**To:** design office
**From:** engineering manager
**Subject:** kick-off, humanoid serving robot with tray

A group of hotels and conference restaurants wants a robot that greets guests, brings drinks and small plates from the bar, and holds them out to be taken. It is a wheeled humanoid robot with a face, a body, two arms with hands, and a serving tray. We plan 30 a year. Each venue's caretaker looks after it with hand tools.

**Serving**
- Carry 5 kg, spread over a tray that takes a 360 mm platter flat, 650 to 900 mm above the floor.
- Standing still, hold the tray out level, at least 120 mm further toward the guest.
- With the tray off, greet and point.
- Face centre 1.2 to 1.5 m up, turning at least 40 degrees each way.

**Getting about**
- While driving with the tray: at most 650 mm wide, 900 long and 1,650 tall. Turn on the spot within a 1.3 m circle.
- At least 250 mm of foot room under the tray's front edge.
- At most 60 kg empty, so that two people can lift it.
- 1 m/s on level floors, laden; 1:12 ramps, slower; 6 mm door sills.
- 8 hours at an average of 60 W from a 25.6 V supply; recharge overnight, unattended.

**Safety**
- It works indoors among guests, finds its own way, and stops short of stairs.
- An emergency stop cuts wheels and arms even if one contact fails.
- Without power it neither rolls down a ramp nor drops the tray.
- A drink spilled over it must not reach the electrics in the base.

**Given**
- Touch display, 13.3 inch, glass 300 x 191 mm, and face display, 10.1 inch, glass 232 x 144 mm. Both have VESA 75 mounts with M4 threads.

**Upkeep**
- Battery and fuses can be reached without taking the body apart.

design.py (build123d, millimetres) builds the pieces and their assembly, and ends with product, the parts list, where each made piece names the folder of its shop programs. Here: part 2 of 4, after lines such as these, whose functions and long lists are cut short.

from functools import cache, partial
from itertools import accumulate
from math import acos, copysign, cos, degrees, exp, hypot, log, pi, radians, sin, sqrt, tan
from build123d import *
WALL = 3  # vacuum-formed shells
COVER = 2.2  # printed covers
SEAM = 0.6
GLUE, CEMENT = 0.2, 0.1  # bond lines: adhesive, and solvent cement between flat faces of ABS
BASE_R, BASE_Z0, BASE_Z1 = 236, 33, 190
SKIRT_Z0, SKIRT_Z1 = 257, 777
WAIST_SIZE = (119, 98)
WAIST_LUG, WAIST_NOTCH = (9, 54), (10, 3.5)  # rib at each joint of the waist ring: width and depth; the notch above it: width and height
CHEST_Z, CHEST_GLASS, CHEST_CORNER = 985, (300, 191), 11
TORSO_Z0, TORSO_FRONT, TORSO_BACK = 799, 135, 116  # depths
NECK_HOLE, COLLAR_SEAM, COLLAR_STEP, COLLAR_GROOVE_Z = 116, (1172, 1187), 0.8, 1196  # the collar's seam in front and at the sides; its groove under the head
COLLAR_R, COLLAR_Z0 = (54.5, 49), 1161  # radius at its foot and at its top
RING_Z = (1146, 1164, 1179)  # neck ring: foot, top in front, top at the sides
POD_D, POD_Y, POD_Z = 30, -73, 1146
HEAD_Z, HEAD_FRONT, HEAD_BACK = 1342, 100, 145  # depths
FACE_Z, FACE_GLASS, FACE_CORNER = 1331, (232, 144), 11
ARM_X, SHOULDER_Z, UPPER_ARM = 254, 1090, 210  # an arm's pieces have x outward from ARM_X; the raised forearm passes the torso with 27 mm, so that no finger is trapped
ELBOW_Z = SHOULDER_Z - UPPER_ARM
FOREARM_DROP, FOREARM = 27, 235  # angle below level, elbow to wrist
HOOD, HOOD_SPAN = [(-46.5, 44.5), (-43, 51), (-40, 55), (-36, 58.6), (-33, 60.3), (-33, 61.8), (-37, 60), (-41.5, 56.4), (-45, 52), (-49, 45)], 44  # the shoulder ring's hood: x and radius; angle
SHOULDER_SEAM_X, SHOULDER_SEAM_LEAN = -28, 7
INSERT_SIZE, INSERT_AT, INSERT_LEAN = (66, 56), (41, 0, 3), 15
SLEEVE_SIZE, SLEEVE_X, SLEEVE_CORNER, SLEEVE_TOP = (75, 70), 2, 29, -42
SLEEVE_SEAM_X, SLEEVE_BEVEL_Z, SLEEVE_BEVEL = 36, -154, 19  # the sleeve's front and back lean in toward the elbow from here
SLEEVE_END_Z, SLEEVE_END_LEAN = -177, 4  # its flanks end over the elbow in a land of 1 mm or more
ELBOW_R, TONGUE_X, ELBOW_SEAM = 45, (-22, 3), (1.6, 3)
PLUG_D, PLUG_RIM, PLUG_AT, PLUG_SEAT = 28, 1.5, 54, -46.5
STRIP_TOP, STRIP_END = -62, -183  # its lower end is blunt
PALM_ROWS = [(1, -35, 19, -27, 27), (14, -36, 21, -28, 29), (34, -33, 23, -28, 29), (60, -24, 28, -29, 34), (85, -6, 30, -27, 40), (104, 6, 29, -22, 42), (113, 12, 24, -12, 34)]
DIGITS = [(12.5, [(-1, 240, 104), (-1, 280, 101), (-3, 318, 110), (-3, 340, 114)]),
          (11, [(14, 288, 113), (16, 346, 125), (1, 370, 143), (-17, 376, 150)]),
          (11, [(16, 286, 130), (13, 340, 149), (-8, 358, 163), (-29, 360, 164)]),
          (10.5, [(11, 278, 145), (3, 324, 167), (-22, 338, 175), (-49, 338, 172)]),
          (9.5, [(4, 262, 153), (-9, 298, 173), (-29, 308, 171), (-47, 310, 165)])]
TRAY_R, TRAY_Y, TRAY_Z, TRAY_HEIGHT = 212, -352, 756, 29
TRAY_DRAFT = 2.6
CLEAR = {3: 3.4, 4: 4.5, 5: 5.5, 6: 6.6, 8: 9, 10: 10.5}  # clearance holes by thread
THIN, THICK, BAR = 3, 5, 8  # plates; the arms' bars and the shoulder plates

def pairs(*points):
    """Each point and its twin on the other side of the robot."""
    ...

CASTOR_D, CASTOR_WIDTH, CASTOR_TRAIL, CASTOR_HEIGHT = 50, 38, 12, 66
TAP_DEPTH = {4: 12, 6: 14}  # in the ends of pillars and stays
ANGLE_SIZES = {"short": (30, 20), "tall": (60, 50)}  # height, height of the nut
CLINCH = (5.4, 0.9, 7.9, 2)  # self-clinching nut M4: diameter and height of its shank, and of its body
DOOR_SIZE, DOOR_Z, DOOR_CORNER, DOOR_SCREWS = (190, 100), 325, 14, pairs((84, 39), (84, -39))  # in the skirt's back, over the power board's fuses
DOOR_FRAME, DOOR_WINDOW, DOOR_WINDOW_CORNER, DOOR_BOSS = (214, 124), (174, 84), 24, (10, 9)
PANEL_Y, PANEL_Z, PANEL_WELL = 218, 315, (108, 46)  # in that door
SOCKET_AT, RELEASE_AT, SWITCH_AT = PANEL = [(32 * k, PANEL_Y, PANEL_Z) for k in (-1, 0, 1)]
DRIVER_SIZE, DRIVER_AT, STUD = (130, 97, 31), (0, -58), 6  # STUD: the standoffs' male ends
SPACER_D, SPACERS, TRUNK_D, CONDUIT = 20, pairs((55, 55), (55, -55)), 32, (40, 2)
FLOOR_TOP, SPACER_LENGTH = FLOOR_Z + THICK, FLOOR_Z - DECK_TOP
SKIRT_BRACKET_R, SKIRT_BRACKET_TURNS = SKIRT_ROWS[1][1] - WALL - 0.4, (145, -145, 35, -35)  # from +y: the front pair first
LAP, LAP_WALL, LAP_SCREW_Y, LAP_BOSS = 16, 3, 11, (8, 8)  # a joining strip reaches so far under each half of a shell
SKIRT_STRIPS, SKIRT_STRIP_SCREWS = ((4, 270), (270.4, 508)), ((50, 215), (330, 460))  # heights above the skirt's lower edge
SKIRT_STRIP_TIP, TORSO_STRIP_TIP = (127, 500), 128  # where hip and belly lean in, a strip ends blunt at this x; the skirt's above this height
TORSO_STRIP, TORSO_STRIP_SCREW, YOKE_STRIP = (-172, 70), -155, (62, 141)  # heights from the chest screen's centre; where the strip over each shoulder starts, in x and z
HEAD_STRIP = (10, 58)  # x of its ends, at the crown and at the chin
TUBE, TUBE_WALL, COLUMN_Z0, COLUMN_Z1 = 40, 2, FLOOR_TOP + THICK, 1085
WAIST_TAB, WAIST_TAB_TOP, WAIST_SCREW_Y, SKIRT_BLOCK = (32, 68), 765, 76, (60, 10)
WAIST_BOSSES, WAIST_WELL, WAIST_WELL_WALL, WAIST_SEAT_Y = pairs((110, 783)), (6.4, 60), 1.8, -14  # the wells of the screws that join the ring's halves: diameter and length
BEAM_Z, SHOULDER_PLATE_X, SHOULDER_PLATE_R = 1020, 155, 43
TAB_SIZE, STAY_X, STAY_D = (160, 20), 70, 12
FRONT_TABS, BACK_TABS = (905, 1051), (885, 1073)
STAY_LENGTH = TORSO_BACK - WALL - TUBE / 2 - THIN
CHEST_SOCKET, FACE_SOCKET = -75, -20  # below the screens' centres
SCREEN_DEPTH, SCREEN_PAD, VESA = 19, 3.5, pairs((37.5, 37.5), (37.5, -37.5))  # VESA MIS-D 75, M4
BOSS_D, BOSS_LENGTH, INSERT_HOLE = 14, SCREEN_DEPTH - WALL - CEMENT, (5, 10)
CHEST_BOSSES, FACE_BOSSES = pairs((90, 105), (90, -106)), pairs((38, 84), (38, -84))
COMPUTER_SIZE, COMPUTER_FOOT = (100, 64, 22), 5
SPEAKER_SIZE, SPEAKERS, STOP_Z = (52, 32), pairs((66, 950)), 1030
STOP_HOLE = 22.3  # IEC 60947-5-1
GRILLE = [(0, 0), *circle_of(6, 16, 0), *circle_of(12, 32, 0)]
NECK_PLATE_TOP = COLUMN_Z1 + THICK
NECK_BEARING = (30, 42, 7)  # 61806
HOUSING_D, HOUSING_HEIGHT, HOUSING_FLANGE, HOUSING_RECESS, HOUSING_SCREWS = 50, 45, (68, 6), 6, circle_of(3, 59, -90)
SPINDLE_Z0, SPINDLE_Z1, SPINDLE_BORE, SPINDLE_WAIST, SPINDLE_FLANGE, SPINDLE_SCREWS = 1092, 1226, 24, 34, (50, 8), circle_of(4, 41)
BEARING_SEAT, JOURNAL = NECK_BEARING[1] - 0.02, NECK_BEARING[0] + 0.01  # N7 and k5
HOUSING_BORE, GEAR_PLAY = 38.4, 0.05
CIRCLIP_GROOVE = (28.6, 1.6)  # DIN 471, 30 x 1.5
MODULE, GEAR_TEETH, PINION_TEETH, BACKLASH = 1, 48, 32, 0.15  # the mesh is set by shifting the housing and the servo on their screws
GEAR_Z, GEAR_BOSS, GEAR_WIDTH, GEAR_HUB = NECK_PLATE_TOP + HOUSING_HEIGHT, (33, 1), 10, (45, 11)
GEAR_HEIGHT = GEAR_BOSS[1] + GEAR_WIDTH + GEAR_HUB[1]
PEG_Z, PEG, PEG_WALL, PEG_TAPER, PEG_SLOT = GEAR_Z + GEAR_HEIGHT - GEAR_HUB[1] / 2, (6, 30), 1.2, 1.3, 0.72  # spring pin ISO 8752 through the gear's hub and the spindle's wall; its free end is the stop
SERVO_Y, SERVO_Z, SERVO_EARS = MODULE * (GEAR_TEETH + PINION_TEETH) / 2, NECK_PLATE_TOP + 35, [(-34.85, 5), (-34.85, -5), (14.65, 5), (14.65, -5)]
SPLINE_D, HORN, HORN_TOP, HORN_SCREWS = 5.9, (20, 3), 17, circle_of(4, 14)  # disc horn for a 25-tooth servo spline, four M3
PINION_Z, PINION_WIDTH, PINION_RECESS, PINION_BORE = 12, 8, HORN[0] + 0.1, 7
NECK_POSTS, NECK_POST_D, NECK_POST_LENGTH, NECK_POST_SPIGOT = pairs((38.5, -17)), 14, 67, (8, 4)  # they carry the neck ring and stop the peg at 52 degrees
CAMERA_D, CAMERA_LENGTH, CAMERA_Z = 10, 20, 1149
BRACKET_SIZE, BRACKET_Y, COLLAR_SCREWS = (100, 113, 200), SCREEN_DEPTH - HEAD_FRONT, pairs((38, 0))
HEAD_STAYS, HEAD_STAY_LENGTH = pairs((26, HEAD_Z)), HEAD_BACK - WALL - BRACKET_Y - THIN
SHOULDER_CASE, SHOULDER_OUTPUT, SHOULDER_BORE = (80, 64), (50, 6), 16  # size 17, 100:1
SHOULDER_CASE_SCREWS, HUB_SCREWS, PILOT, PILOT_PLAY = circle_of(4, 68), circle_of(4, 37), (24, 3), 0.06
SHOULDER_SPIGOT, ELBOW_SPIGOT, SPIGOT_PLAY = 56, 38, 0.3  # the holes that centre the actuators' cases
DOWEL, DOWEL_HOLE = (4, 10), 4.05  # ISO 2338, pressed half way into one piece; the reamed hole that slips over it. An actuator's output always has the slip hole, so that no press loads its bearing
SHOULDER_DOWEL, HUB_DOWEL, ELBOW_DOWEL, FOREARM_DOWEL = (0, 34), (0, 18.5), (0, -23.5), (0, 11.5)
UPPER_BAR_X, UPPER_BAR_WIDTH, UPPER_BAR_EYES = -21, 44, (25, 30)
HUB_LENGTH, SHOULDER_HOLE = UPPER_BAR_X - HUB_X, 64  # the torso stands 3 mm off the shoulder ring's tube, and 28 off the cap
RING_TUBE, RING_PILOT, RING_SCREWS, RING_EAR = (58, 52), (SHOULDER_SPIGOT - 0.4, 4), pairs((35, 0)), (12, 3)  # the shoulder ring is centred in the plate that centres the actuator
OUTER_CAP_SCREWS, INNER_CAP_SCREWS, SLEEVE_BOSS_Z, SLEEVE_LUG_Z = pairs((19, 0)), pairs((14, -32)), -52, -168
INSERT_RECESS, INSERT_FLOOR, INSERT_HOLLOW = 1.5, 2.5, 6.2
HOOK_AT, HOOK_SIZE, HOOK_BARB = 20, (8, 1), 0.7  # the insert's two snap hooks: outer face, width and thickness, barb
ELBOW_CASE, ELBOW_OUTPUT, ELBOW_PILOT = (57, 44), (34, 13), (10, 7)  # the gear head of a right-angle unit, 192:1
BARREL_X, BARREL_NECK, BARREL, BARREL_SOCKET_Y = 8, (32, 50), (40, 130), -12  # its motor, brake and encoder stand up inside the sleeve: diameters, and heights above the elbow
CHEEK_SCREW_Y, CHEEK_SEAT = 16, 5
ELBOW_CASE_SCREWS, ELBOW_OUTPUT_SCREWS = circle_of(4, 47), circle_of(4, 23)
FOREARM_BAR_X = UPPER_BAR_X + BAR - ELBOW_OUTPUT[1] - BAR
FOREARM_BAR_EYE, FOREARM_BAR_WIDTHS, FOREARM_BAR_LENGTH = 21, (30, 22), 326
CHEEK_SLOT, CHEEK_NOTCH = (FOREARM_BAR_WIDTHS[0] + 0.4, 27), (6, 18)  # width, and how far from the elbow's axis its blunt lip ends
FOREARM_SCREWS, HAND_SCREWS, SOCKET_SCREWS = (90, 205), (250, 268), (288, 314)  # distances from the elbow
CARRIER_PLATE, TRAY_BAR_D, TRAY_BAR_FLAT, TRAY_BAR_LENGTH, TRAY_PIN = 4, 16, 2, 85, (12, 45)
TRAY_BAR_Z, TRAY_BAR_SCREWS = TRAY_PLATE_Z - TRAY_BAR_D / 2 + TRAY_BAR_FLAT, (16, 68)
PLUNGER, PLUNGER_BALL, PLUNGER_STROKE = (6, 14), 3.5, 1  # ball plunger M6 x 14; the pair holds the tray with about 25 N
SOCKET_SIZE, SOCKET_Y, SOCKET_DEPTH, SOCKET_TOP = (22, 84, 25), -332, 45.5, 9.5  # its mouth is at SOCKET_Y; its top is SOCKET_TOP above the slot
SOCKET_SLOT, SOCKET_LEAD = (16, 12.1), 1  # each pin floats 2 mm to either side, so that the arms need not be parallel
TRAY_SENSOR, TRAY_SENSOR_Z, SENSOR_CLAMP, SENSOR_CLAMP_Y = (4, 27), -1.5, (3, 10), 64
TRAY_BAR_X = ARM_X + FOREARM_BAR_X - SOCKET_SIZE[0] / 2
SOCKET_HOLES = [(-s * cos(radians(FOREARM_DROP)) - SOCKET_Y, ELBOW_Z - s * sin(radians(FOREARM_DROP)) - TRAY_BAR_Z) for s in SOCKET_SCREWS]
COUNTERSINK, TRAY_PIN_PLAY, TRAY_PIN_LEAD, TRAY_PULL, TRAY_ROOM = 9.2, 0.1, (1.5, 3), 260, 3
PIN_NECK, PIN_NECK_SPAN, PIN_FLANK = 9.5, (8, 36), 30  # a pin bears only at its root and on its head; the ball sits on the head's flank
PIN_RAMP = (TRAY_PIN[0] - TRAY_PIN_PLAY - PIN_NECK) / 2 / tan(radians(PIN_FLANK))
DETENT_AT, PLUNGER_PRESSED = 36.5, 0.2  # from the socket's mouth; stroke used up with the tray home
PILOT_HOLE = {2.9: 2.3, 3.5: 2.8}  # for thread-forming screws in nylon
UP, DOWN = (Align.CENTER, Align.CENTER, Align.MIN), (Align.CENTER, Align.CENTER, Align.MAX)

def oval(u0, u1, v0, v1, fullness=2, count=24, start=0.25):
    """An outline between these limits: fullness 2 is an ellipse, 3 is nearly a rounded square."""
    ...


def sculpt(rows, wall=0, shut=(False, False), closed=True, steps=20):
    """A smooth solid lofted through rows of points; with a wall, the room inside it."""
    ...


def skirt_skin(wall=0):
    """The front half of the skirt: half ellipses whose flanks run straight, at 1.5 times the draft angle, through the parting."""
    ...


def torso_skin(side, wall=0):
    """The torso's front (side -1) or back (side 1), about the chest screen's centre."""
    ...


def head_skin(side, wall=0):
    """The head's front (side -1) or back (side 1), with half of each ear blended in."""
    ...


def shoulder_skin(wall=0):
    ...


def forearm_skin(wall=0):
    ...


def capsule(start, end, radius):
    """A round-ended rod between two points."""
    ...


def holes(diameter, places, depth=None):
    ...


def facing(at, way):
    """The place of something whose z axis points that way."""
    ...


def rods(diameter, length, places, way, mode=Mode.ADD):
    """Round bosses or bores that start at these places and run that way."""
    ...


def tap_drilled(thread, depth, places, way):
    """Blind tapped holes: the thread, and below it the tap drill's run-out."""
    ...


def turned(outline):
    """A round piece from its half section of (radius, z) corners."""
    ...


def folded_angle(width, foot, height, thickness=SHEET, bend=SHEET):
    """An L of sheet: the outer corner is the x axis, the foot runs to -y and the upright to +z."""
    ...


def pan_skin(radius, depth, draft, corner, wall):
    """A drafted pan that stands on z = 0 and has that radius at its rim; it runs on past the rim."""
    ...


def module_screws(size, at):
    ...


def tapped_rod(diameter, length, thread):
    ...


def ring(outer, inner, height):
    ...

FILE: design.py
def make_waist_tab():
    """Its origin is on the column's axis."""
    with BuildPart() as tab:
        with BuildSketch() as outline:
            with Locations((0, -TUBE / 2)):
                Rectangle(*WAIST_TAB, align=(Align.CENTER, Align.MAX))
            fillet(outline.vertices().group_by(Axis.Y)[0], 10)
        extrude(amount=THICK)
        holes(4, [(0, -WAIST_SCREW_Y)])
    return tab.part


def make_stay_tab():
    with BuildPart() as tab:
        with BuildSketch():
            RectangleRounded(*TAB_SIZE, 5)
        extrude(amount=THIN)
        holes(CLEAR[4], pairs((STAY_X, 0)))
    return tab.part


def make_shoulder_plate():
    drop = SHOULDER_Z - BEAM_Z
    with BuildPart() as plate:
        with BuildSketch() as outline:
            Circle(SHOULDER_PLATE_R)
            RectangleRounded(TUBE + 14, drop + TUBE / 2 + 7, 6, align=(Align.CENTER, Align.MAX))
            fillet([v for v in outline.vertices() if -SHOULDER_PLATE_R < v.Y < -10], 15)
        extrude(amount=BAR)
        holes(SHOULDER_SPIGOT, [(0, 0)])
        holes(DOWEL_HOLE, [SHOULDER_DOWEL])
        holes(CLEAR[5], SHOULDER_CASE_SCREWS)
        holes(4, RING_SCREWS)
        holes(20, [(0, -drop)])  # vents the beam for welding
    return plate.part


def make_neck_plate():
    with BuildPart() as plate:
        with BuildSketch():
            with Locations((0, 8)):
                RectangleRounded(100, 90, 8)
        extrude(amount=THICK)
        holes(TRUNK_D, [(0, 0)])
        holes(4, HOUSING_SCREWS)
        holes(NECK_POST_SPIGOT[0] + 0.3, NECK_POSTS)
        holes(3, [(x, SERVO_Y + y) for x, y in SERVO_EARS])
    return plate.part


def make_neck_post():
    """It stands on z = 0; the spigot locates it in the neck plate for welding."""
    outer, spigot, low = NECK_POST_D / 2, NECK_POST_SPIGOT[0] / 2, -NECK_POST_SPIGOT[1]
    with BuildPart() as post:
        add(turned([(0, low), (spigot - 0.5, low), (spigot, low + 0.5), (spigot, 0), (outer, 0), (outer, NECK_POST_LENGTH - 0.5), (outer - 0.5, NECK_POST_LENGTH), (0, NECK_POST_LENGTH)]))
        tap_drilled(4, TAP_DEPTH[4], [(0, 0, NECK_POST_LENGTH)], (0, 0, -1))
    return post.part


# ---------------------------------------------------------------- skirt, waist and torso
def on_skin(skin, inside, way):
    """The place where a ray from inside leaves a skin; its z axis looks outward."""
    at, normal = max(skin.find_intersection_points(Axis(inside, way)), key=lambda hit: hit[0].dot(Vector(way)))
    return facing(at, normal)


def joining_strip(skin, window, seats=()):
    """Glued under the edge of a shell's front half, whose skin is given; the back half laps it on a bead of sealant, and is screwed to it at the seats."""
    with BuildPart() as strip:
        add(skin(WALL + GLUE))
        extrude(Plane.XZ * window, LAP, dir=(0, -1, 0), mode=Mode.INTERSECT)
        add(skin(WALL + GLUE + LAP_WALL), mode=Mode.SUBTRACT)
        for seat in seats:
            with Locations(seat * Pos(0, 0, -WALL - LAP_WALL / 2)):
                Cylinder(LAP_BOSS[0] / 2, LAP_BOSS[1], align=DOWN)
                Hole(PILOT_HOLE[2.9] / 2, 2 * LAP_BOSS[1])
        mirror(about=Plane.XZ)
    return strip.part


def band(low, high, start=0):
    """The left side of a shell between two heights."""
    with BuildSketch() as window:
        with Locations((start, low)):
            Rectangle(2 * BASE_R, high - low, align=(Align.MIN, Align.MIN))
    return window.sketch


def skirt_seam_screws(heights, side=1):
    return [on_skin(skirt_skin(), (0, -LAP_SCREW_Y, z), (side, 0, 0)) for z in heights]


def torso_seam_screw(half, side=1):
    """Below the elbow, where a straight driver passes the arm."""
    return on_skin(torso_skin(half), (0, half * LAP_SCREW_Y, TORSO_STRIP_SCREW), (side, 0, 0))


def make_lower_skirt_strip():
    return joining_strip(skirt_skin, band(*SKIRT_STRIPS[0]), skirt_seam_screws(SKIRT_STRIP_SCREWS[0]))


def make_upper_skirt_strip():
    with BuildSketch() as window:
        add(band(*SKIRT_STRIPS[1]))
        with Locations(SKIRT_STRIP_TIP):
            Rectangle(BASE_R, BASE_R, align=(Align.MAX, Align.MIN), mode=Mode.SUBTRACT)
    return joining_strip(skirt_skin, window.sketch, skirt_seam_screws(SKIRT_STRIP_SCREWS[1]))


def make_torso_strip():
    return joining_strip(partial(torso_skin, -1), band(*TORSO_STRIP, TORSO_STRIP_TIP), [torso_seam_screw(-1)])


def make_yoke_strip():
    return joining_strip(partial(torso_skin, -1), band(YOKE_STRIP[1], 200, YOKE_STRIP[0]))


def make_head_strip():
    crown, chin = HEAD_STRIP
    with BuildSketch() as window:
        add(band(0, 200, crown))
        add(band(-200, 0, chin))
    return joining_strip(partial(head_skin, -1), window.sketch)


def seam_holes(seats):
    with Locations(*seats):
        Cylinder(CLEAR[3] / 2, 4 * WALL, mode=Mode.SUBTRACT)


@cache
def skirt_half():
    with BuildPart() as half:
        add(skirt_skin())
        add(skirt_skin(WALL), mode=Mode.SUBTRACT)
        with Locations((0, -SEAM / 2, 0)):
            Box(3 * BASE_R, 2 * BASE_R, SKIRT_Z1 - SKIRT_Z0, align=(Align.CENTER, Align.MAX, Align.MIN), mode=Mode.INTERSECT)
    return half.part


def skirt_screws(radius):
    """Where the front pair of brackets have their holes; the rear half is the same skin turned round."""
    return [Rot(0, 0, turn) * facing((0, radius, FLOOR_TOP + ANGLE_SIZES["tall"][1] - SKIRT_Z0), (0, 1, 0)) for turn in SKIRT_BRACKET_TURNS[:2]]


def skirt_back_screws():
    return [seat for side in (1, -1) for heights in SKIRT_STRIP_SCREWS for seat in skirt_seam_screws(heights, side)]


def make_skirt_front():
    return skirt_half()


def door_prism(size, corner):
    """Through the skirt's back, in that half's own axes."""
    with BuildPart() as prism:
        with BuildSketch(Plane.XZ), Locations((0, DOOR_Z - SKIRT_Z0)):
            RectangleRounded(*size, corner)
        extrude(amount=BASE_R + 5)
    return prism.part


def door_screws():
    return [on_skin(skirt_skin(), (x, 0, DOOR_Z - SKIRT_Z0 + z), (0, -1, 0)) for x, z in DOOR_SCREWS]


def make_skirt_back():
    with BuildPart() as back:
        add(skirt_half())
        with Locations(*skirt_screws(SKIRT_BRACKET_R)):
            Cylinder(CLEAR[5] / 2, 4 * WALL, mode=Mode.SUBTRACT)
        seam_holes(skirt_back_screws())
        add(door_prism(DOOR_SIZE, DOOR_CORNER), mode=Mode.SUBTRACT)
    return back.part


def make_door_frame():
    """Glued behind the opening in the skirt's back. The door lies on its ledge, which leads spills round the opening."""
    with BuildPart() as frame:
        add(skirt_skin(WALL + GLUE))
        add(door_prism(DOOR_FRAME, DOOR_CORNER), mode=Mode.INTERSECT)
        add(skirt_skin(WALL + GLUE + LAP_WALL), mode=Mode.SUBTRACT)
        add(door_prism(DOOR_WINDOW, DOOR_WINDOW_CORNER), mode=Mode.SUBTRACT)
        with Locations(*[seat * Pos(0, 0, -WALL - LAP_WALL / 2) for seat in door_screws()]):
            Cylinder(DOOR_BOSS[0] / 2, DOOR_BOSS[1], align=DOWN)
            Hole(INSERT_HOLE[0] / 2, 2 * DOOR_BOSS[1])
    return frame.part


def make_service_door():
    """Flush with the skirt; its flat well takes the charge socket, the brake release and the switch."""
    height, gap = PANEL_Z - SKIRT_Z0, SEAM + 0.2
    with BuildPart() as room:
        add(skirt_skin(WALL + GLUE))
        with BuildSketch(Plane.XZ.offset(PANEL_Y - COVER)), Locations((0, height)):
            RectangleRounded(*PANEL_WELL, 12)
        extrude(amount=30, mode=Mode.SUBTRACT)
    with BuildPart() as door:
        add(skirt_skin())
        add(door_prism([size - 2 * gap for size in DOOR_SIZE], DOOR_CORNER - gap), mode=Mode.INTERSECT)
        add(room.part, mode=Mode.SUBTRACT)
        with BuildSketch(Plane.XZ.offset(PANEL_Y)), Locations((0, height)):
            RectangleRounded(*[size - 2 * COVER for size in PANEL_WELL], 10)
        extrude(amount=30, mode=Mode.SUBTRACT)
        rods(20.4, 10, [(x, 5 - y, height) for x, y, z in PANEL], (0, -1, 0), Mode.SUBTRACT)
        with Locations(*door_screws()):
            Cylinder(CLEAR[4] / 2, 4 * WALL, mode=Mode.SUBTRACT)
    return door.part


def make_skirt_block():
    """Glued inside the top of a skirt half, with that half's origin; it lies on a waist tab."""
    with BuildPart() as block:
        with Locations((0, 10 - WAIST_SCREW_Y, WAIST_TAB_TOP - SKIRT_Z0)):
            Box(SKIRT_BLOCK[0], 60, SKIRT_BLOCK[1], align=(Align.CENTER, Align.MAX, Align.MIN))
        add(skirt_skin(WALL + GLUE), mode=Mode.INTERSECT)
        holes(CLEAR[4], [(0, -WAIST_SCREW_Y, SKIRT_Z1 - SKIRT_Z0)], 30)
    return block.part


def waist_half(bore):
    """Half of the ring between skirt and torso, standing on the skirt's upper edge."""
    a, b = WAIST_SIZE
    height, seat = TORSO_Z0 - SKIRT_Z1 - SEAM, WAIST_TAB_TOP + SKIRT_BLOCK[1] - SKIRT_Z1
    bosses = [(x, 0, z - SKIRT_Z1) for x, z in WAIST_BOSSES]
    with BuildPart() as half:
        with BuildSketch(Plane.XY.offset(SEAM)):
            Ellipse(a, b)
            Ellipse(a - COVER, b - COVER, mode=Mode.SUBTRACT)
        extrude(amount=height - SEAM)
        with BuildSketch(Plane.XY.offset(height)):  # ledge that closes the gap under the torso
            Ellipse(a - 1, b - 1)
            Ellipse(a - 13, b - 14, mode=Mode.SUBTRACT)
        extrude(amount=-COVER)
        with BuildSketch(Plane.XY.offset(SEAM)):  # bosses at the joint, and the tab on the skirt block
            with Locations(*[(x, 0) for x, y, z in bosses]):
                Rectangle(16, 36)
            with Locations((0, -b)):
                RectangleRounded(24, 2 * (b - WAIST_SCREW_Y + 8), 4)
            Ellipse(a - 1, b - 1, mode=Mode.INTERSECT)
        extrude(amount=3)
        with BuildSketch(Plane.XY.offset(SEAM)):
            with Locations(*[(x, 0) for x, y, z in bosses]):
                Rectangle(16, 36)
            Ellipse(a - 1, b - 1, mode=Mode.INTERSECT)
        extrude(amount=height - SEAM)
        with BuildSketch(Plane.XY.offset(SEAM)):  # ribs at the joints
            with Locations(*pairs((a + 1 - WAIST_LUG[0] / 2, 0))):
                RectangleRounded(*WAIST_LUG, 4)
        extrude(amount=height - SEAM)
        with Locations(*pairs((a + 1 - WAIST_NOTCH[0] / 2, 0, height))):
            Box(WAIST_NOTCH[0], WAIST_LUG[1] + 10, WAIST_NOTCH[1], align=DOWN, mode=Mode.SUBTRACT)
        rods(14, 3, [(0, -WAIST_SCREW_Y, seat)], (0, 0, 1))
        holes(CLEAR[4], [(0, -WAIST_SCREW_Y, 0)], 10)
        split(bisect_by=Plane.XZ)
        rods(bore, 16, bosses, (0, -1, 0), Mode.SUBTRACT)
    return half.part


def make_waist_ring_front():
    """Each screw's well is walled in as far as the band, and its mouth is cut square with the rib's face."""
    (a, b), (bore, length), (x, z) = WAIST_SIZE, WAIST_WELL, WAIST_BOSSES[0]
    seats = pairs((x, WAIST_SEAT_Y, z - SKIRT_Z1))
    with BuildPart() as front:
        rods(bore + 2 * WAIST_WELL_WALL, length, seats, (0, -1, 0))
        with BuildSketch():
            Ellipse(a - COVER / 2, b - COVER / 2)
        extrude(amount=TORSO_Z0 - SKIRT_Z1, mode=Mode.INTERSECT)
        add(waist_half(CLEAR[3]))
        rods(bore, length, seats, (0, -1, 0), Mode.SUBTRACT)
        with BuildSketch(Plane.XZ.offset(WAIST_LUG[1] / 2)), Locations(*pairs((x + bore / 2, z - SKIRT_Z1))):
            Rectangle(bore, bore)
        extrude(amount=length, mode=Mode.SUBTRACT)
    return front.part


def make_waist_ring_back():
    return waist_half(PILOT_HOLE[2.9])


def torso_half(side):
    with BuildPart() as half:
        add(torso_skin(side))
        add(torso_skin(side, WALL), mode=Mode.SUBTRACT)
        with Locations((0, side * (SEAM / 2 + 100), TORSO_Z0 - CHEST_Z)):
            Box(400, 200, 420, align=UP, mode=Mode.INTERSECT)
        rods(NECK_HOLE, 100, [(0, 0, 130)], (0, 0, 1), Mode.SUBTRACT)
        rods(SHOULDER_HOLE, 400, [(-200, 0, SHOULDER_Z - CHEST_Z)], (1, 0, 0), Mode.SUBTRACT)
    return half.part


def make_torso_front():
    with BuildPart() as front:
        add(torso_half(-1))
        with BuildSketch(Plane.XY.offset(130)):
            SlotCenterToCenter(-2 * POD_Y, POD_D + 1, rotation=90)
        extrude(amount=70, mode=Mode.SUBTRACT)
        with BuildSketch(Plane.XZ.offset(TORSO_FRONT + 1)):
            RectangleRounded(CHEST_GLASS[0] + 2 * SEAM, CHEST_GLASS[1] + 2 * SEAM, CHEST_CORNER + SEAM)
        extrude(amount=-3 * WALL - 1, mode=Mode.SUBTRACT)
    return front.part


TORSO_BACK_HOLES = [(STOP_HOLE, [(0, STOP_Z)]), (CLEAR[5], [(x, z) for z in BACK_TABS for x in (STAY_X, -STAY_X)]), (4, [(x + u, z + v) for x, z in SPEAKERS for u, v in GRILLE]),
                    (6, [(12 * k, z) for z in (892, 1080) for k in range(-3, 4)])]  # stop button, stays, speakers, vents


def torso_back_screws():
    return [torso_seam_screw(1, side) for side in (1, -1)]


def make_torso_back():
    with BuildPart() as back:
        add(torso_half(1))
        seam_holes(torso_back_screws())
        with BuildSketch(Plane.XZ.offset(-TORSO_BACK - 1)):
            for diameter, places in TORSO_BACK_HOLES:
                with Locations(*[(x, z - CHEST_Z) for x, z in places]):
                    Circle(diameter / 2)
        extrude(amount=WALL + 2, mode=Mode.SUBTRACT)
    return back.part


def make_shell_boss():
    """Glued to the inside of a shell at z = 0; it takes a heat-set insert."""
    with BuildPart() as boss:
        Cylinder(BOSS_D / 2, BOSS_LENGTH, align=UP)
        holes(INSERT_HOLE[0], [(0, 0, BOSS_LENGTH)], INSERT_HOLE[1])
    return boss.part


def make_torso_stay():
    return tapped_rod(STAY_D, STAY_LENGTH, 4)


def make_screen_cradle():
    with BuildPart() as cradle:
        with BuildSketch():
            RectangleRounded(200, 228, 10)
            with Locations((0, 76), (0, -76)):
                RectangleRounded(110, 46, 10, mode=Mode.SUBTRACT)
            with Locations(*pairs((80, -6))):
                RectangleRounded(20, 100, 8, mode=Mode.SUBTRACT)
        extrude(amount=THIN)
        holes(CLEAR[4], VESA + CHEST_BOSSES + [(x, z - CHEST_Z) for z in FRONT_TABS for x in (STAY_X, -STAY_X)])
        holes(3, module_screws(COMPUTER_SIZE, (0, 0)))
    return cradle.part


# ---------------------------------------------------------------- neck and head
def make_neck_housing():
    seat, shoulder, width = BEARING_SEAT / 2, HOUSING_BORE / 2, NECK_BEARING[2]
    low, top, outer, flange = HOUSING_RECESS + width, HOUSING_HEIGHT, HOUSING_D / 2, HOUSING_FLANGE[0] / 2
    with BuildPart() as housing:
        add(turned([(seat + 0.5, 0), (flange, 0), (flange, HOUSING_FLANGE[1]), (outer, HOUSING_FLANGE[1]), (outer, top), (seat + 0.5, top), (seat, top - 0.5), (seat, top - width),
                    (shoulder, top - width), (shoulder, low), (seat, low), (seat, 0.5)]))
        holes(CLEAR[4], HOUSING_SCREWS)
    return housing.part

def make_neck_spindle():
    bore, journal, waist, flange = SPINDLE_BORE / 2, JOURNAL / 2, SPINDLE_WAIST / 2, SPINDLE_FLANGE[0] / 2
    top, shoulder, groove = SPINDLE_Z1 - SPINDLE_Z0, GEAR_Z + GEAR_HEIGHT - SPINDLE_Z0, NECK_PLATE_TOP + HOUSING_RECESS - SPINDLE_Z0
    with BuildPart() as spindle:
        add(turned([(bore, 0), (journal - 0.5, 0), (journal, 0.5), (journal, groove - CIRCLIP_GROOVE[1]), (CIRCLIP_GROOVE[0] / 2, groove - CIRCLIP_GROOVE[1]), (CIRCLIP_GROOVE[0] / 2, groove),
                    (journal, groove), (journal, shoulder), (waist, shoulder), (waist, top - SPINDLE_FLANGE[1]), (flange, top - SPINDLE_FLANGE[1]), (flange, top), (bore, top)]))
        holes(4, SPINDLE_SCREWS)
        rods(PEG[0], journal + 1, [(0, 0, PEG_Z - SPINDLE_Z0)], (0, -1, 0), Mode.SUBTRACT)
    return spindle.part


def gear_outline(teeth):
    """Involute teeth, 20 degrees, the first one on +x."""
    pitch = MODULE * teeth / 2
    base, root, tip = pitch * cos(radians(20)), pitch - 1.25 * MODULE, pitch + MODULE
    involute = lambda r: tan(a := acos(min(base / r, 1))) - a
    half = lambda r: (pi * MODULE / 2 - BACKLASH) / (2 * pitch) + involute(pitch) - involute(r)
    point = lambda r, a: (r * cos(a), r * sin(a))
    with BuildSketch() as outline:
        with BuildLine():
            for k in range(teeth):
                a, step = 2 * pi * k / teeth, 2 * pi / teeth
                for side in (-1, 1):
                    ThreePointArc(*[point(r, a + side * half(r)) for r in (root, pitch, tip)])
                Line(point(tip, a - half(tip)), point(tip, a + half(tip)))
                Line(point(root, a + half(root)), point(root, a + step - half(root)))
        make_face()
    return outline.sketch


def make_neck_gear():
    with BuildPart() as gear:
        Cylinder(GEAR_BOSS[0] / 2, GEAR_BOSS[1], align=UP)
        extrude(Pos(0, 0, GEAR_BOSS[1]) * gear_outline(GEAR_TEETH), GEAR_WIDTH, dir=(0, 0, 1))
        rods(*GEAR_HUB, [(0, 0, GEAR_BOSS[1] + GEAR_WIDTH)], (0, 0, 1))
        Hole((JOURNAL + GEAR_PLAY) / 2)
        rods(PEG[0], GEAR_HUB[0], [(0, 0, PEG_Z - GEAR_Z)], (0, -1, 0), Mode.SUBTRACT)
    return gear.part


def make_neck_pinion():
    with BuildPart() as pinion:
        extrude(gear_outline(PINION_TEETH), PINION_WIDTH, dir=(0, 0, 1))
        Hole(PINION_BORE / 2)
        holes(CLEAR[3], HORN_SCREWS)
        Cylinder(PINION_RECESS / 2, HORN_TOP - PINION_Z, align=UP, mode=Mode.SUBTRACT)  # centres it on the servo's horn
    return pinion.part


def saddle(radius, front, sides):
    """A block on z = 0 whose top rises from the front and back to the sides, as the torso does round the neck."""
    with BuildPart() as block:
        with BuildSketch(Plane.YZ):
            with BuildLine():
                crown = ThreePointArc((-radius, front), (0, sides), (radius, front))
                Polyline(crown @ 1, (radius, 0), (-radius, 0), crown @ 0)
            make_face()
        extrude(amount=radius, both=True)
    return block.part


def make_neck_ring():
    """Lines the torso's neck hole and carries the camera pod; its origin is at its foot."""
    foot, front, sides = RING_Z
    outer, inner, tab = NECK_HOLE / 2 - 0.5, COLLAR_R[0] + 0.8, NECK_PLATE_TOP + NECK_POST_LENGTH - foot
    with BuildPart() as neck_ring:
        add(saddle(outer + 1, front - foot, sides - foot))
        Cylinder(outer, 100, mode=Mode.INTERSECT)
        add(capsule(Vector(0, POD_Y, POD_Z - foot), Vector(0, 6 - inner, POD_Z + 5 - foot), POD_D / 2))
        Cylinder(inner, 100, mode=Mode.SUBTRACT)
        with BuildSketch(Plane.XY.offset(tab)):
            with Locations(*[(1.4 * x, y) for x, y in NECK_POSTS]):
                SlotOverall(45, 14)
            Circle(inner + 1, mode=Mode.INTERSECT)
        extrude(amount=3)
        holes(CLEAR[4], [(x, y, tab) for x, y in NECK_POSTS], 5)
        rods(CAMERA_D + 0.2, CAMERA_LENGTH + 5, [(0, POD_Y - POD_D / 2 + CAMERA_LENGTH + 1, CAMERA_Z - foot)], (0, -1, 0), Mode.SUBTRACT)
        rods(5, -POD_Y, [(0, POD_Y, CAMERA_Z - foot)], (0, 1, 0), Mode.SUBTRACT)
    return neck_ring.part


def make_neck_collar():
    (band, high), top, groove, bore = COLLAR_R, SPINDLE_Z1 - COLLAR_Z0, COLLAR_GROOVE_Z - COLLAR_Z0, SPINDLE_FLANGE[0] / 2 + 0.3
    outer = lambda z: band - COLLAR_STEP + (high - band + COLLAR_STEP) * z / top
    with BuildPart() as collar:
        add(turned([(outer(0) - 1, 0), (band, 0), (high + COLLAR_STEP, top), (high - 1, top)]))
        add(saddle(band + 1, *[z - COLLAR_Z0 for z in COLLAR_SEAM]), mode=Mode.INTERSECT)
        add(turned([(outer(0) - COVER, 0), (outer(0), 0), (outer(groove - 1.5), groove - 1.5), (outer(groove) - COLLAR_STEP, groove), (outer(groove + 1.5), groove + 1.5), (high, top),
                    (bore, top), (bore, top - 3), (outer(top - 3) - COVER, top - 3)]))
        rods(9, 12, [(x, y, top) for x, y in COLLAR_SCREWS], (0, 0, -1))
        holes(PILOT_HOLE[3.5], COLLAR_SCREWS)
    return collar.part


# holes in the head bracket's upright, as (x, height above the foot's underside)
BRACKET_HOLES = [(x, FACE_Z + z - SPINDLE_Z1) for x, z in VESA + FACE_BOSSES] + [(x, z - SPINDLE_Z1) for x, z in HEAD_STAYS]
BRACKET_WINDOW, BRACKET_BORE, BRACKET_BEND = (30, FACE_Z + FACE_SOCKET - SPINDLE_Z1), SPINDLE_BORE, 4


def make_head_bracket():
    """Its origin is on the neck's axis, under the foot."""
    with BuildPart() as bracket:
        with Locations(Location((0, BRACKET_Y, 0), (0, 0, 180))):
            add(folded_angle(*BRACKET_SIZE, THIN, BRACKET_BEND))
        holes(BRACKET_BORE, [(0, 0)], 10)
        holes(CLEAR[4], SPINDLE_SCREWS + COLLAR_SCREWS, 10)
        rods(CLEAR[4], THIN, [(x, BRACKET_Y, z) for x, z in BRACKET_HOLES], (0, 1, 0), Mode.SUBTRACT)
        rods(BRACKET_WINDOW[0], THIN, [(0, BRACKET_Y, BRACKET_WINDOW[1])], (0, 1, 0), Mode.SUBTRACT)
    return bracket.part


def make_head_stay():
    return tapped_rod(STAY_D, HEAD_STAY_LENGTH, 4)


HEAD_HOLE = 106


def head_half(side):
    with BuildPart() as half:
        add(head_skin(side))
        add(head_skin(side, WALL), mode=Mode.SUBTRACT)
        split(bisect_by=Plane((0, side * SEAM / 2, 0), z_dir=(0, side, 0)))
        rods(HEAD_HOLE, 50, [(0, 0, -120)], (0, 0, -1), Mode.SUBTRACT)
    return half.part


def make_head_front():
    with BuildPart() as front:
        add(head_half(-1))
        with BuildSketch(Plane.XZ.offset(HEAD_FRONT + 1)):
            with Locations((0, FACE_Z - HEAD_Z)):
                RectangleRounded(FACE_GLASS[0] + 2 * SEAM, FACE_GLASS[1] + 2 * SEAM, FACE_CORNER + SEAM)
        extrude(amount=-3 * WALL - 1, mode=Mode.SUBTRACT)
    return front.part


HEAD_BACK_HOLES = [(CLEAR[5], [(x, z - HEAD_Z) for x, z in HEAD_STAYS]), (4, GRILLE)]


def make_head_back():
    with BuildPart() as back:
        add(head_half(1))
        with BuildSketch(Plane.XZ.offset(-HEAD_BACK - 1)):
            for diameter, places in HEAD_BACK_HOLES:
                with Locations(*places):
                    Circle(diameter / 2)
        extrude(amount=WALL + 2, mode=Mode.SUBTRACT)
    return back.part


# ---------------------------------------------------------------- arms: the same pieces serve both, turned round, but for the hands
OUT, IN = (1, 0, 0), (-1, 0, 0)
SHOULDER_SEAM = Plane((SHOULDER_SEAM_X, 0, 0), x_dir=(0, 1, 0), z_dir=(cos(radians(SHOULDER_SEAM_LEAN)), 0, -sin(radians(SHOULDER_SEAM_LEAN))))
INSERT_SEAT = Plane(INSERT_AT, x_dir=(0, 1, 0), z_dir=(cos(radians(INSERT_LEAN)), 0, sin(radians(INSERT_LEAN))))


def make_shoulder_hub():
    outer, bore, pilot, spigot, lead = SHOULDER_OUTPUT[0] / 2, SHOULDER_BORE / 2, PILOT[0] / 2, (PILOT[0] - PILOT_PLAY) / 2, 0.5
    with BuildPart() as hub:
        add(turned([(pilot + lead, 0), (outer - lead, 0), (outer, lead), (outer, HUB_LENGTH - lead), (outer - lead, HUB_LENGTH), (spigot, HUB_LENGTH),
                    (spigot, HUB_LENGTH + PILOT[1] - lead), (spigot - lead, HUB_LENGTH + PILOT[1]), (bore, HUB_LENGTH + PILOT[1]), (bore, PILOT[1] + 1), (pilot, PILOT[1] + 1), (pilot, lead)]))
        holes(CLEAR[5], HUB_SCREWS)
        holes(DOWEL[0], [HUB_DOWEL])  # a dowel is pressed into each end
    return hub.part


def make_upper_arm_bar():
    with BuildPart() as bar:
        with BuildSketch() as outline:
            Circle(UPPER_BAR_EYES[0])
            Rectangle(UPPER_BAR_WIDTH, UPPER_ARM, align=(Align.CENTER, Align.MAX))
            with Locations((0, -UPPER_ARM)):
                Circle(UPPER_BAR_EYES[1])
            fillet([v for v in outline.vertices() if abs(abs(v.X) - UPPER_BAR_WIDTH / 2) < 0.1], 8)
        extrude(amount=BAR)
        holes(PILOT[0], [(0, 0)])
        holes(CLEAR[5], HUB_SCREWS)
        holes(4, OUTER_CAP_SCREWS + [(0, SLEEVE_BOSS_Z)])
        holes(CLEAR[4], INNER_CAP_SCREWS + [(y, z - UPPER_ARM) for y, z in ELBOW_CASE_SCREWS])
        holes(ELBOW_SPIGOT, [(0, -UPPER_ARM)])
        holes(DOWEL_HOLE, [HUB_DOWEL, (ELBOW_DOWEL[0], ELBOW_DOWEL[1] - UPPER_ARM)])
    return bar.part


def make_forearm_bar():
    root, tip = FOREARM_BAR_WIDTHS
    with BuildPart() as bar:
        with BuildSketch():
            Circle(FOREARM_BAR_EYE)
            Polygon((0, root / 2), (-FOREARM, tip / 2), (-FOREARM, -tip / 2), (0, -root / 2), align=None)
            with Locations((-FOREARM_BAR_LENGTH, 0)):
                SlotOverall(FOREARM_BAR_LENGTH - FOREARM + tip, tip, align=(Align.MIN, Align.CENTER))
        extrude(amount=BAR)
        holes(ELBOW_PILOT[0], [(0, 0)])
        holes(CLEAR[5], ELBOW_OUTPUT_SCREWS)
        holes(DOWEL[0], [FOREARM_DOWEL])
        holes(4, [(CHEEK_SCREW_Y, 0), *[(-s, 0) for s in FOREARM_SCREWS]])
        holes(CLEAR[4], [(-s, 0) for s in HAND_SCREWS])
        holes(5, [(-s, 0) for s in SOCKET_SCREWS])
    return bar.part


def make_shoulder_ring():
    """It sleeves the hub through the torso's hole and hoods the cap's edge. Screwed to the shoulder plate, it keeps 1.3 mm from the cap wherever the torso hangs."""
    seat, face, back = SHOULDER_PLATE_X + BAR - ARM_X, HOOD[0][0], HOOD[-1][0]
    (tube, bore), (pilot, depth) = RING_TUBE, RING_PILOT
    with BuildPart() as shoulder_ring:
        with BuildSketch(Plane.XZ.rotated((-HOOD_SPAN / 2, 0, 0))):
            Polygon((face, bore / 2 + 1), *HOOD, (back, bore / 2 + 1), align=None)
        revolve(axis=Axis.X, revolution_arc=HOOD_SPAN)
        with BuildSketch(Plane.YZ.offset(seat)):
            SlotCenterToCenter(2 * RING_SCREWS[0][0], RING_EAR[0])
            with Locations(*RING_SCREWS):
                Circle(CLEAR[4] / 2, mode=Mode.SUBTRACT)
        extrude(amount=RING_EAR[1])
        with Locations(facing((seat, 0, 0), OUT)):
            add(turned([(0, -depth), (pilot / 2 - 0.5, -depth), (pilot / 2, 0.5 - depth), (pilot / 2, 0), (tube / 2, 0), (tube / 2, face - seat), (0, face - seat)]))
            Hole(bore / 2)
    return shoulder_ring.part


def sleeve_section(grow=0):
    with BuildSketch() as section:
        with Locations((SLEEVE_X, 0)):
            RectangleRounded(SLEEVE_SIZE[0] + 2 * grow, SLEEVE_SIZE[1] + 2 * grow, SLEEVE_CORNER + grow)
    return section.sketch


@cache
def shoulder_shell():
    with BuildPart() as shell:
        add(shoulder_skin())
        add(shoulder_skin(COVER), mode=Mode.SUBTRACT)
        with BuildSketch(Plane.XY.offset(SLEEVE_TOP + 1)):  # opening for the sleeve
            add(sleeve_section(0.4))
        extrude(amount=-50, mode=Mode.SUBTRACT)
    return shell.part


def make_shoulder_cap_inner():
    with BuildPart() as cap:
        add(shoulder_shell())
        split(bisect_by=SHOULDER_SEAM.offset(-SEAM / 2), keep=Keep.BOTTOM)
        rods(8, UPPER_BAR_X + 43.5, [(UPPER_BAR_X, y, z) for y, z in INNER_CAP_SCREWS], IN)
        rods(PILOT_HOLE[3.5], 14, [(UPPER_BAR_X, y, z) for y, z in INNER_CAP_SCREWS], IN, Mode.SUBTRACT)
        rods(SHOULDER_OUTPUT[0] + 1, 60, [(0, 0, 0)], IN, Mode.SUBTRACT)
    return cap.part


def make_shoulder_cap_outer():
    seats = [(UPPER_BAR_X + BAR, y, z) for y, z in OUTER_CAP_SCREWS]
    with BuildPart() as cap:
        add(shoulder_shell())
        split(bisect_by=SHOULDER_SEAM.offset(SEAM / 2))
        with Locations((0, 0, SLEEVE_TOP + 1)):  # it slides on over the sleeve
            Box(50, SLEEVE_SIZE[1] + 0.6, 50, align=(Align.MAX, Align.CENTER, Align.MAX), mode=Mode.SUBTRACT)
        with BuildSketch(INSERT_SEAT.offset(-INSERT_RECESS - INSERT_FLOOR)):  # floor and wall of the insert's recess
            Ellipse(INSERT_SIZE[1] / 2 + 2, INSERT_SIZE[0] / 2 + 2)
        extrude(amount=INSERT_RECESS + INSERT_FLOOR)
        rods(11, 53, seats, OUT)
        with BuildSketch(INSERT_SEAT.offset(-INSERT_RECESS)):
            Ellipse((INSERT_SIZE[1] + SEAM) / 2, (INSERT_SIZE[0] + SEAM) / 2)
        extrude(amount=20, mode=Mode.SUBTRACT)
        with BuildSketch(INSERT_SEAT):  # slots for its hooks
            with Locations(*[(0, side * (HOOK_AT + 0.1 - 1.5)) for side in (1, -1)]):
                Rectangle(HOOK_SIZE[0] + 1, 3)
        extrude(amount=-INSERT_RECESS - INSERT_FLOOR, mode=Mode.SUBTRACT)
        rods(CLEAR[4], 10, seats, OUT, Mode.SUBTRACT)
        rods(8, 60, [(x + 4, y, z) for x, y, z in seats], OUT, Mode.SUBTRACT)
    return cap.part


def make_shoulder_insert():
    """A domed oval that clips on over the cap's screws. The barbs' backs lean 45 degrees, so that it pulls off again."""
    a, b, back, catch = INSERT_SIZE[1] / 2, INSERT_SIZE[0] / 2, HOOK_AT - HOOK_SIZE[1], -INSERT_FLOOR
    with BuildPart() as insert:
        with BuildSketch():
            Ellipse(a, b)
        extrude(amount=5)
        for height, size in ((5, 1), (7.5, 0.8), (9, 0.5), (9.6, 0.15)):
            with BuildSketch(Plane.XY.offset(height)):
                Ellipse(a * size, b * size)
        loft()
        with BuildSketch():
            Ellipse(a - 9, b - 9)
        extrude(amount=INSERT_HOLLOW, mode=Mode.SUBTRACT)
        with BuildSketch(Plane.YZ):
            Polygon((back, INSERT_HOLLOW), (back, catch - 2.6), (HOOK_AT - 0.2, catch - 2.6), (HOOK_AT + HOOK_BARB, catch - HOOK_BARB), (HOOK_AT, catch), (HOOK_AT, INSERT_HOLLOW), align=None)
            mirror(about=Plane.YZ)
        extrude(amount=HOOK_SIZE[0] / 2, both=True)
    return insert.part


def elbow_room():
    """What the upper arm's covers leave free round the elbow."""
    with BuildPart() as room:
        with BuildSketch(Plane.XY.offset(-UPPER_ARM)):
            Ellipse(ELBOW_R + 2.5, ELBOW_R + 6)
            split(bisect_by=Plane.XZ)
        revolve(axis=Axis((0, 0, -UPPER_ARM), OUT))
    return room.part


def sleeve_skin(wall=0):
    with BuildPart() as skin:
        with BuildSketch(Plane.XY.offset(SLEEVE_TOP)):
            add(sleeve_section(-wall))
        extrude(amount=-UPPER_ARM - SLEEVE_TOP + 10)
        for side in (1, -1):
            split(bisect_by=Plane((0, -side * SLEEVE_SIZE[1] / 2, SLEEVE_BEVEL_Z), z_dir=(0, side * cos(radians(SLEEVE_BEVEL)), sin(radians(SLEEVE_BEVEL)))).offset(wall))
    return skin.part


def make_upper_arm_sleeve():
    face, outer = UPPER_BAR_X + BAR, SLEEVE_X + SLEEVE_SIZE[0] / 2
    corner_x, corner_y = outer - SLEEVE_CORNER, SLEEVE_SIZE[1] / 2 - SLEEVE_CORNER
    turn = degrees(acos((SLEEVE_SEAM_X - corner_x) / SLEEVE_CORNER))
    with BuildPart() as sleeve:
        add(sleeve_skin())
        add(sleeve_skin(COVER), mode=Mode.SUBTRACT)
        with BuildSketch():  # the seams, square to the skin
            with Locations(*[Location((corner_x, side * corner_y), side * turn) * Pos(SLEEVE_CORNER, 0) for side in (1, -1)]):
                Rectangle(2 * SEAM, SEAM)
        extrude(amount=-UPPER_ARM, mode=Mode.SUBTRACT)
        rods(11, outer - 1 - face, [(face, 0, SLEEVE_BOSS_Z)], OUT)
        add(elbow_room(), mode=Mode.SUBTRACT)
        split(bisect_by=Plane.XY.offset(SLEEVE_END_Z).rotated((0, SLEEVE_END_LEAN, 0)))
        rods(CLEAR[4], 10, [(face, 0, SLEEVE_BOSS_Z)], OUT, Mode.SUBTRACT)
        rods(8, 60, [(face + 4, 0, SLEEVE_BOSS_Z)], OUT, Mode.SUBTRACT)
        rods(CLEAR[3], 5, [(outer, 0, SLEEVE_LUG_Z)], IN, Mode.SUBTRACT)
    return sleeve.part


def make_arm_strip():
    """The black rubbing strip on the sleeve's inner side."""
    inner = SLEEVE_X - SLEEVE_SIZE[0] / 2
    with BuildPart() as strip:
        with BuildSketch(Plane.XY.offset(STRIP_TOP)):
            with Locations((inner + 4, 0)):
                RectangleRounded(23, 30, 9)
            add(sleeve_section(GLUE), mode=Mode.SUBTRACT)
        extrude(amount=STRIP_END - STRIP_TOP)
        add(elbow_room(), mode=Mode.SUBTRACT)
    return strip.part


def elbow_ball(wall=0):
    with BuildPart() as ball:
        Sphere(ELBOW_R - wall, rotation=(0, 90, 0))
    return ball.part


def make_elbow_cover():
    """The tongue and the outer cheek of the elbow, about its centre."""
    back, lug = UPPER_BAR_X + BAR + ELBOW_CASE[1], (SLEEVE_X + SLEEVE_SIZE[0] / 2 - COVER - 0.1, 0, UPPER_ARM + SLEEVE_LUG_Z)
    with BuildPart() as cover:
        add(elbow_ball())
        with Locations((lug[0], 0, lug[2] + 5)):  # the sleeve is screwed to this lug
            Box(12, 9, 19, align=(Align.MAX, Align.CENTER, Align.MAX))
        rods(PILOT_HOLE[2.9], 12, [lug], IN, Mode.SUBTRACT)
        add(elbow_ball(COVER), mode=Mode.SUBTRACT)
        split(bisect_by=Plane.YZ.offset(TONGUE_X[0] + SEAM))
        with Locations(facing((TONGUE_X[1] - COVER, 0, 0), OUT)):  # the seam, and the rib behind it
            add(ring(2 * ELBOW_R - COVER, 2 * (ELBOW_R - ELBOW_SEAM[1] - COVER), ELBOW_SEAM[0] + 2 * COVER))
        with Locations(facing((TONGUE_X[1], 0, 0), OUT)):
            add(ring(2 * ELBOW_R + 2, 2 * (ELBOW_R - ELBOW_SEAM[1]), ELBOW_SEAM[0]), mode=Mode.SUBTRACT)
        rods(14, ELBOW_R - 1.5 - back, [(back, 0, 0)], OUT)
        rods(CLEAR[4], 10, [(back, 0, 0)], OUT, Mode.SUBTRACT)
        rods(8, 20, [(back + 6, 0, 0)], OUT, Mode.SUBTRACT)
        with BuildSketch(Plane.XY.offset(20)):  # opening for the bar and the actuator's neck
            with Locations((TONGUE_X[0], 0)):
                Rectangle(10, UPPER_BAR_WIDTH + 4, align=(Align.MIN, Align.CENTER))
            SlotCenterPoint((0, 0), (BARREL_X, 0), BARREL_NECK[0] + 1.6)
        extrude(amount=40, mode=Mode.SUBTRACT)
    return cover.part


def make_elbow_cheek():
    """The inner cheek, which turns with the forearm."""
    seat = (FOREARM_BAR_X, CHEEK_SCREW_Y, 0)
    with BuildPart() as room:
        add(elbow_ball(COVER))
        rods(12, 20, [seat], IN, Mode.SUBTRACT)
    with BuildPart() as cheek:
        add(elbow_ball())
        add(room.part, mode=Mode.SUBTRACT)
        split(bisect_by=Plane.YZ.offset(TONGUE_X[0] - SEAM), keep=Keep.BOTTOM)
        rods(CLEAR[4], 10, [seat], IN, Mode.SUBTRACT)
        rods(8, 20, [(FOREARM_BAR_X - CHEEK_SEAT, *seat[1:])], IN, Mode.SUBTRACT)
        with Locations((FOREARM_BAR_X - 0.4, -10, 0)):  # slot for the bar, and a notch for the tray sensor's lead
            Box(20, 40, CHEEK_SLOT[0], align=(Align.MIN, Align.MAX, Align.CENTER), mode=Mode.SUBTRACT)
            Box(10, 40, CHEEK_NOTCH[0], align=(Align.CENTER, Align.MAX, Align.CENTER), mode=Mode.SUBTRACT)
        for width, lip in (CHEEK_SLOT, CHEEK_NOTCH):
            with BuildSketch(Plane.YZ):
                Rectangle(ELBOW_R, width, align=(Align.MAX, Align.CENTER))
                Circle(lip, mode=Mode.SUBTRACT)
            extrude(amount=-ELBOW_R, mode=Mode.SUBTRACT)
    return cheek.part


def make_forearm_sleeve():
    seats = [(FOREARM_BAR_X, -s, 0) for s in FOREARM_SCREWS]
    with BuildPart() as room:
        add(forearm_skin(COVER))
        rods(12, 30, seats, IN, Mode.SUBTRACT)
        rods(PLUG_D + 4, 20, [(PLUG_SEAT + COVER, -PLUG_AT, 0)], IN, Mode.SUBTRACT)
    with BuildPart() as sleeve:
        add(forearm_skin())
        add(room.part, mode=Mode.SUBTRACT)
        add(elbow_ball(-1), mode=Mode.SUBTRACT)
        rods(PLUG_D + 2 * GLUE, 20, [(PLUG_SEAT, -PLUG_AT, 0)], IN, Mode.SUBTRACT)
        rods(CLEAR[4], 10, seats, IN, Mode.SUBTRACT)
        rods(8, 30, [(x - 4, y, z) for x, y, z in seats], IN, Mode.SUBTRACT)
    return sleeve.part


def make_forearm_plug():
    """A dome on a low rim, so that it clears the torso when the arm swings back with the forearm raised."""
    with BuildPart() as plug:
        with BuildSketch(Plane.XZ):
            with BuildLine():
                dome = ThreePointArc((PLUG_D / 2, PLUG_RIM), (PLUG_D / 4, PLUG_RIM + 2.6), (0, PLUG_RIM + 3.4))
                Polyline(dome @ 1, (0, 0), (PLUG_D / 2, 0), dome @ 0)
            make_face()
        revolve(axis=Axis.Z)
    return plug.part


@cache
def make_left_hand():
    """About the elbow's centre, with the tray level. The fingers are rigid."""
    along = Rot(FOREARM_DROP, 0, 0)
    with BuildPart() as palm:
        add(sculpt([[Vector(x, -FOREARM - s, z) for x, z in oval(x0, x1, z0, z1, 2.2)] for s, x0, x1, z0, z1 in PALM_ROWS], steps=12))
        with Locations((FOREARM_BAR_X + BAR, -FOREARM_BAR_LENGTH - 2, 0)):  # slot for the bar
            Box(30, FOREARM_BAR_LENGTH, FOREARM_BAR_WIDTHS[1] + 1, align=(Align.MAX, Align.MIN, Align.CENTER), mode=Mode.SUBTRACT)
        rods(24, 45, [(4, 5 - FOREARM, 0)], (0, -1, 0), Mode.SUBTRACT)  # saves powder
        rods(PILOT_HOLE[3.5], 14, [(FOREARM_BAR_X + BAR, -s, 0) for s in HAND_SCREWS], OUT, Mode.SUBTRACT)
        rods(CLEAR[6], 1.5, [(FOREARM_BAR_X + BAR, -SOCKET_SCREWS[0], 0)], OUT, Mode.SUBTRACT)  # room for a screw's tip
    with BuildPart() as hand:
        add(along * palm.part)
        for radius, joints in DIGITS:
            joints = [Vector(x, -ahead, -below) for x, ahead, below in joints]
            for k, (start, end) in enumerate(zip(joints, joints[1:])):
                inward = (end - start).normalized() * 2.5
                add(capsule(start + inward, end - inward * (k < 2), radius - 0.4 * k))
        rods(2 * (TRAY_R + TRAY_ROOM), TRAY_HEIGHT + 12, [(-ARM_X, TRAY_Y, TRAY_Z - 6 - ELBOW_Z)], (0, 0, 1), Mode.SUBTRACT)  # keeps the tray's room clear
    return hand.part


def make_right_hand():
    with BuildPart() as hand:
        add(mirror(make_left_hand(), Plane.YZ, mode=Mode.PRIVATE))
    return hand.part


# ---------------------------------------------------------------- tray: it plugs into two sockets at the wrists, and pulls off forward
def make_tray_socket():
    """Its origin is the middle of the slot's mouth."""
    with BuildPart() as socket:
        with Locations((0, 0, SOCKET_TOP)):
            Box(*SOCKET_SIZE, align=(Align.CENTER, Align.MIN, Align.MAX))
        with BuildSketch(Plane.XZ):
            SlotOverall(*SOCKET_SLOT)
        extrude(amount=-SOCKET_DEPTH, mode=Mode.SUBTRACT)
        chamfer(socket.faces().sort_by(Axis.Y)[0].inner_wires()[0].edges(), SOCKET_LEAD)
        rods(TRAY_SENSOR[0] + 0.1, SOCKET_SIZE[1], [(0, 0, TRAY_SENSOR_Z)], (0, 1, 0), Mode.SUBTRACT)
        rods(CLEAR[5], SOCKET_SIZE[0], [(-SOCKET_SIZE[0] / 2, y, z) for y, z in SOCKET_HOLES], OUT, Mode.SUBTRACT)
        rods(PLUNGER[0], SOCKET_SIZE[2], [(0, DETENT_AT, 0)], (0, 0, -1), Mode.SUBTRACT)
        rods(SENSOR_CLAMP[0], SOCKET_SIZE[2], [(0, SENSOR_CLAMP_Y, TRAY_SENSOR_Z)], (0, 0, -1), Mode.SUBTRACT)
    return socket.part


def make_tray_bar():
    """Along z: the pin stands on z = 0, and the flat faces +x."""
    pin, neck, bar, (root, head) = (TRAY_PIN[0] - TRAY_PIN_PLAY) / 2, PIN_NECK / 2, TRAY_BAR_D / 2, PIN_NECK_SPAN
    with BuildPart() as tray_bar:
        add(turned([(0, -TRAY_BAR_LENGTH), (bar - 1, -TRAY_BAR_LENGTH), (bar, 1 - TRAY_BAR_LENGTH), (bar, -0.5), (bar - 0.5, 0), (pin, 0), (pin, root - PIN_RAMP), (neck, root),
                    (neck, head), (pin, head + PIN_RAMP), (pin, TRAY_PIN[1] - TRAY_PIN_LEAD[1]), (pin - TRAY_PIN_LEAD[0], TRAY_PIN[1]), (0, TRAY_PIN[1])]))
        split(bisect_by=Plane.YZ.offset(bar - TRAY_BAR_FLAT), keep=Keep.BOTTOM)
        rods(4, TRAY_BAR_D, [(bar, 0, -s) for s in TRAY_BAR_SCREWS], IN, Mode.SUBTRACT)
    return tray_bar.part


TRAY_SCREWS = pairs(*[(TRAY_BAR_X, SOCKET_Y - s - TRAY_Y) for s in TRAY_BAR_SCREWS])


def make_tray_carrier():
    with BuildPart() as carrier:
        with BuildSketch():
            Circle(165)
            with Locations((0, SOCKET_Y - TRAY_Y - TRAY_BAR_LENGTH / 2 - 1)):
                RectangleRounded(2 * TRAY_BAR_X + 18, TRAY_BAR_LENGTH - 4, 8)
            with Locations(*pairs((52, 82), (52, -102)), *pairs((62, -16))):
                Circle(36, mode=Mode.SUBTRACT)
        extrude(amount=CARRIER_PLATE)
        with Locations(*[(x, y, CARRIER_PLATE) for x, y in TRAY_SCREWS]):
            CounterSinkHole(CLEAR[4] / 2, COUNTERSINK / 2, counter_sink_angle=90)
    return carrier.part


def tray_skin(wall=0):
    return pan_skin(TRAY_R, TRAY_HEIGHT, TRAY_DRAFT, WALL + 3, wall)


def make_tray():
    with BuildPart() as tray:
        add(tray_skin())
        add(tray_skin(WALL), mode=Mode.SUBTRACT)
        split(bisect_by=Plane.XY.offset(TRAY_HEIGHT), keep=Keep.BOTTOM)
    return tray.part


# ---------------------------------------------------------------- bought units and standard parts
HEADS = {"ISO4762": {3: (5.5, 3), 4: (7, 4), 5: (8.5, 5), 6: (10, 6), 8: (13, 8)}, "ISO7380": {3: (5.7, 1.65), 4: (7.6, 2.2), 6: (10.5, 3.3), 8: (14, 4.4)}, "ISO10642": {4: (8.96, 2.48)},
         "TAPPING": {2.9: (5.5, 2.4), 3.5: (6.8, 2.6)}}  # diameter and height
PITCH = {3: 0.5, 4: 0.7, 5: 0.8, 6: 1, 8: 1.25, 10: 1.5}


@cache
def make_screw(name):
    """A screw by its standard's name, such as ISO4762 M4x10."""
    standard, size = name.split()
    d, length = map(float, size.lstrip("M").split("x"))
    head, height = HEADS[standard][d]
    shank = [(0, -length), (0.38 * d, -length), (d / 2, 0.12 * d - length)]
    if standard == "ISO10642":
        top, outline = 0, [(d / 2, -height), (head / 2, 0), (0, 0)]
    elif standard == "ISO4762":
        top, outline = height, [(d / 2, 0), (head / 2, 0), (head / 2, 0.9 * height), (0.45 * head, height), (0, height)]
    else:
        top, outline = height, [(d / 2, 0), (head / 2, 0), (head / 2, 0.2 * height), (0.4 * head, 0.65 * height), (0.25 * head, height), (0, height)]
    with BuildPart() as screw:
        add(turned(shank + outline))
        with BuildSketch(Plane.XY.offset(top)):
            RegularPolygon((0.4 if standard == "ISO4762" else 0.3) * d, 6, major_radius=False)
        extrude(amount=-0.55 * height, mode=Mode.SUBTRACT)
    return screw.part


def hexagon(flats, height):
    with BuildPart() as prism:
        with BuildSketch():
            RegularPolygon(flats / 2, 6, major_radius=False)
        extrude(amount=height)
    return prism.part


def make_nut(thread, flats, height):
    with BuildPart() as nut:
        add(hexagon(flats, height))
        Hole(thread / 2)
    return nut.part


def make_castor_nut():
    """ISO 7040 M10."""
    with BuildPart() as nut:
        add(hexagon(16, 8.4))
        with Locations((0, 0, 8.4)):
            Cone(7.5, 6.4, 3, align=UP)
        Hole(10 / 2)
    return nut.part


def make_standoff(thread, length):
    """Male below, female above."""
    with BuildPart() as standoff:
        add(hexagon({3: 5.5, 4: 7}[thread], length))
        Cylinder(thread / 2, STUD, align=DOWN)
        holes(thread, [(0, 0, length)], 2 * thread + 1)
    return standoff.part


def make_clinch_nut():
    shank, depth, body, height = CLINCH
    return turned([(2, -depth), (shank / 2, -depth), (shank / 2, 0), (body / 2, 0), (body / 2, height), (2, height)])


def make_insert():
    with BuildPart() as insert:
        Cylinder(5 / 2, 6, align=DOWN)
        Hole(4 / 2)
    return insert.part


def make_castor_stem():
    """The castor's pieces stand on the floor, about its swivel axis."""
    with BuildPart() as stem:
        with Locations((0, 0, CASTOR_HEIGHT - 4)):
            add(hexagon(17, 4))
        rods(10, 18, [(0, 0, CASTOR_HEIGHT)], (0, 0, 1))
        add(turned([(0, 52), (8, 52), (8, 54), (5, 54), (5, CASTOR_HEIGHT - 4), (0, CASTOR_HEIGHT - 4)]))  # kingpin
    return stem.part

def make_castor_fork():
    axle = (-CASTOR_TRAIL, CASTOR_D / 2)
    with BuildPart() as fork:
        with BuildSketch(Plane.YZ):
            Polygon((axle[0] - 7, axle[1]), (axle[0] + 6, axle[1] - 3), (12, 54.1), (12, 57), (-14, 57), align=None)
            with Locations(axle):
                Circle(7)
        extrude(amount=CASTOR_WIDTH / 2 + 2.5, both=True)
        with Locations((0, 0, 54.1)):
            Box(CASTOR_WIDTH + 1, 80, 60, align=DOWN, mode=Mode.SUBTRACT)
            Cylinder(18, CASTOR_HEIGHT - 4.1 - 54.1, align=UP)  # ball races
        rods(6, CASTOR_WIDTH + 2, [(-CASTOR_WIDTH / 2 - 1, *axle)], OUT)
        holes(10.1, [(0, 0, 58)], 5)
    return fork.part
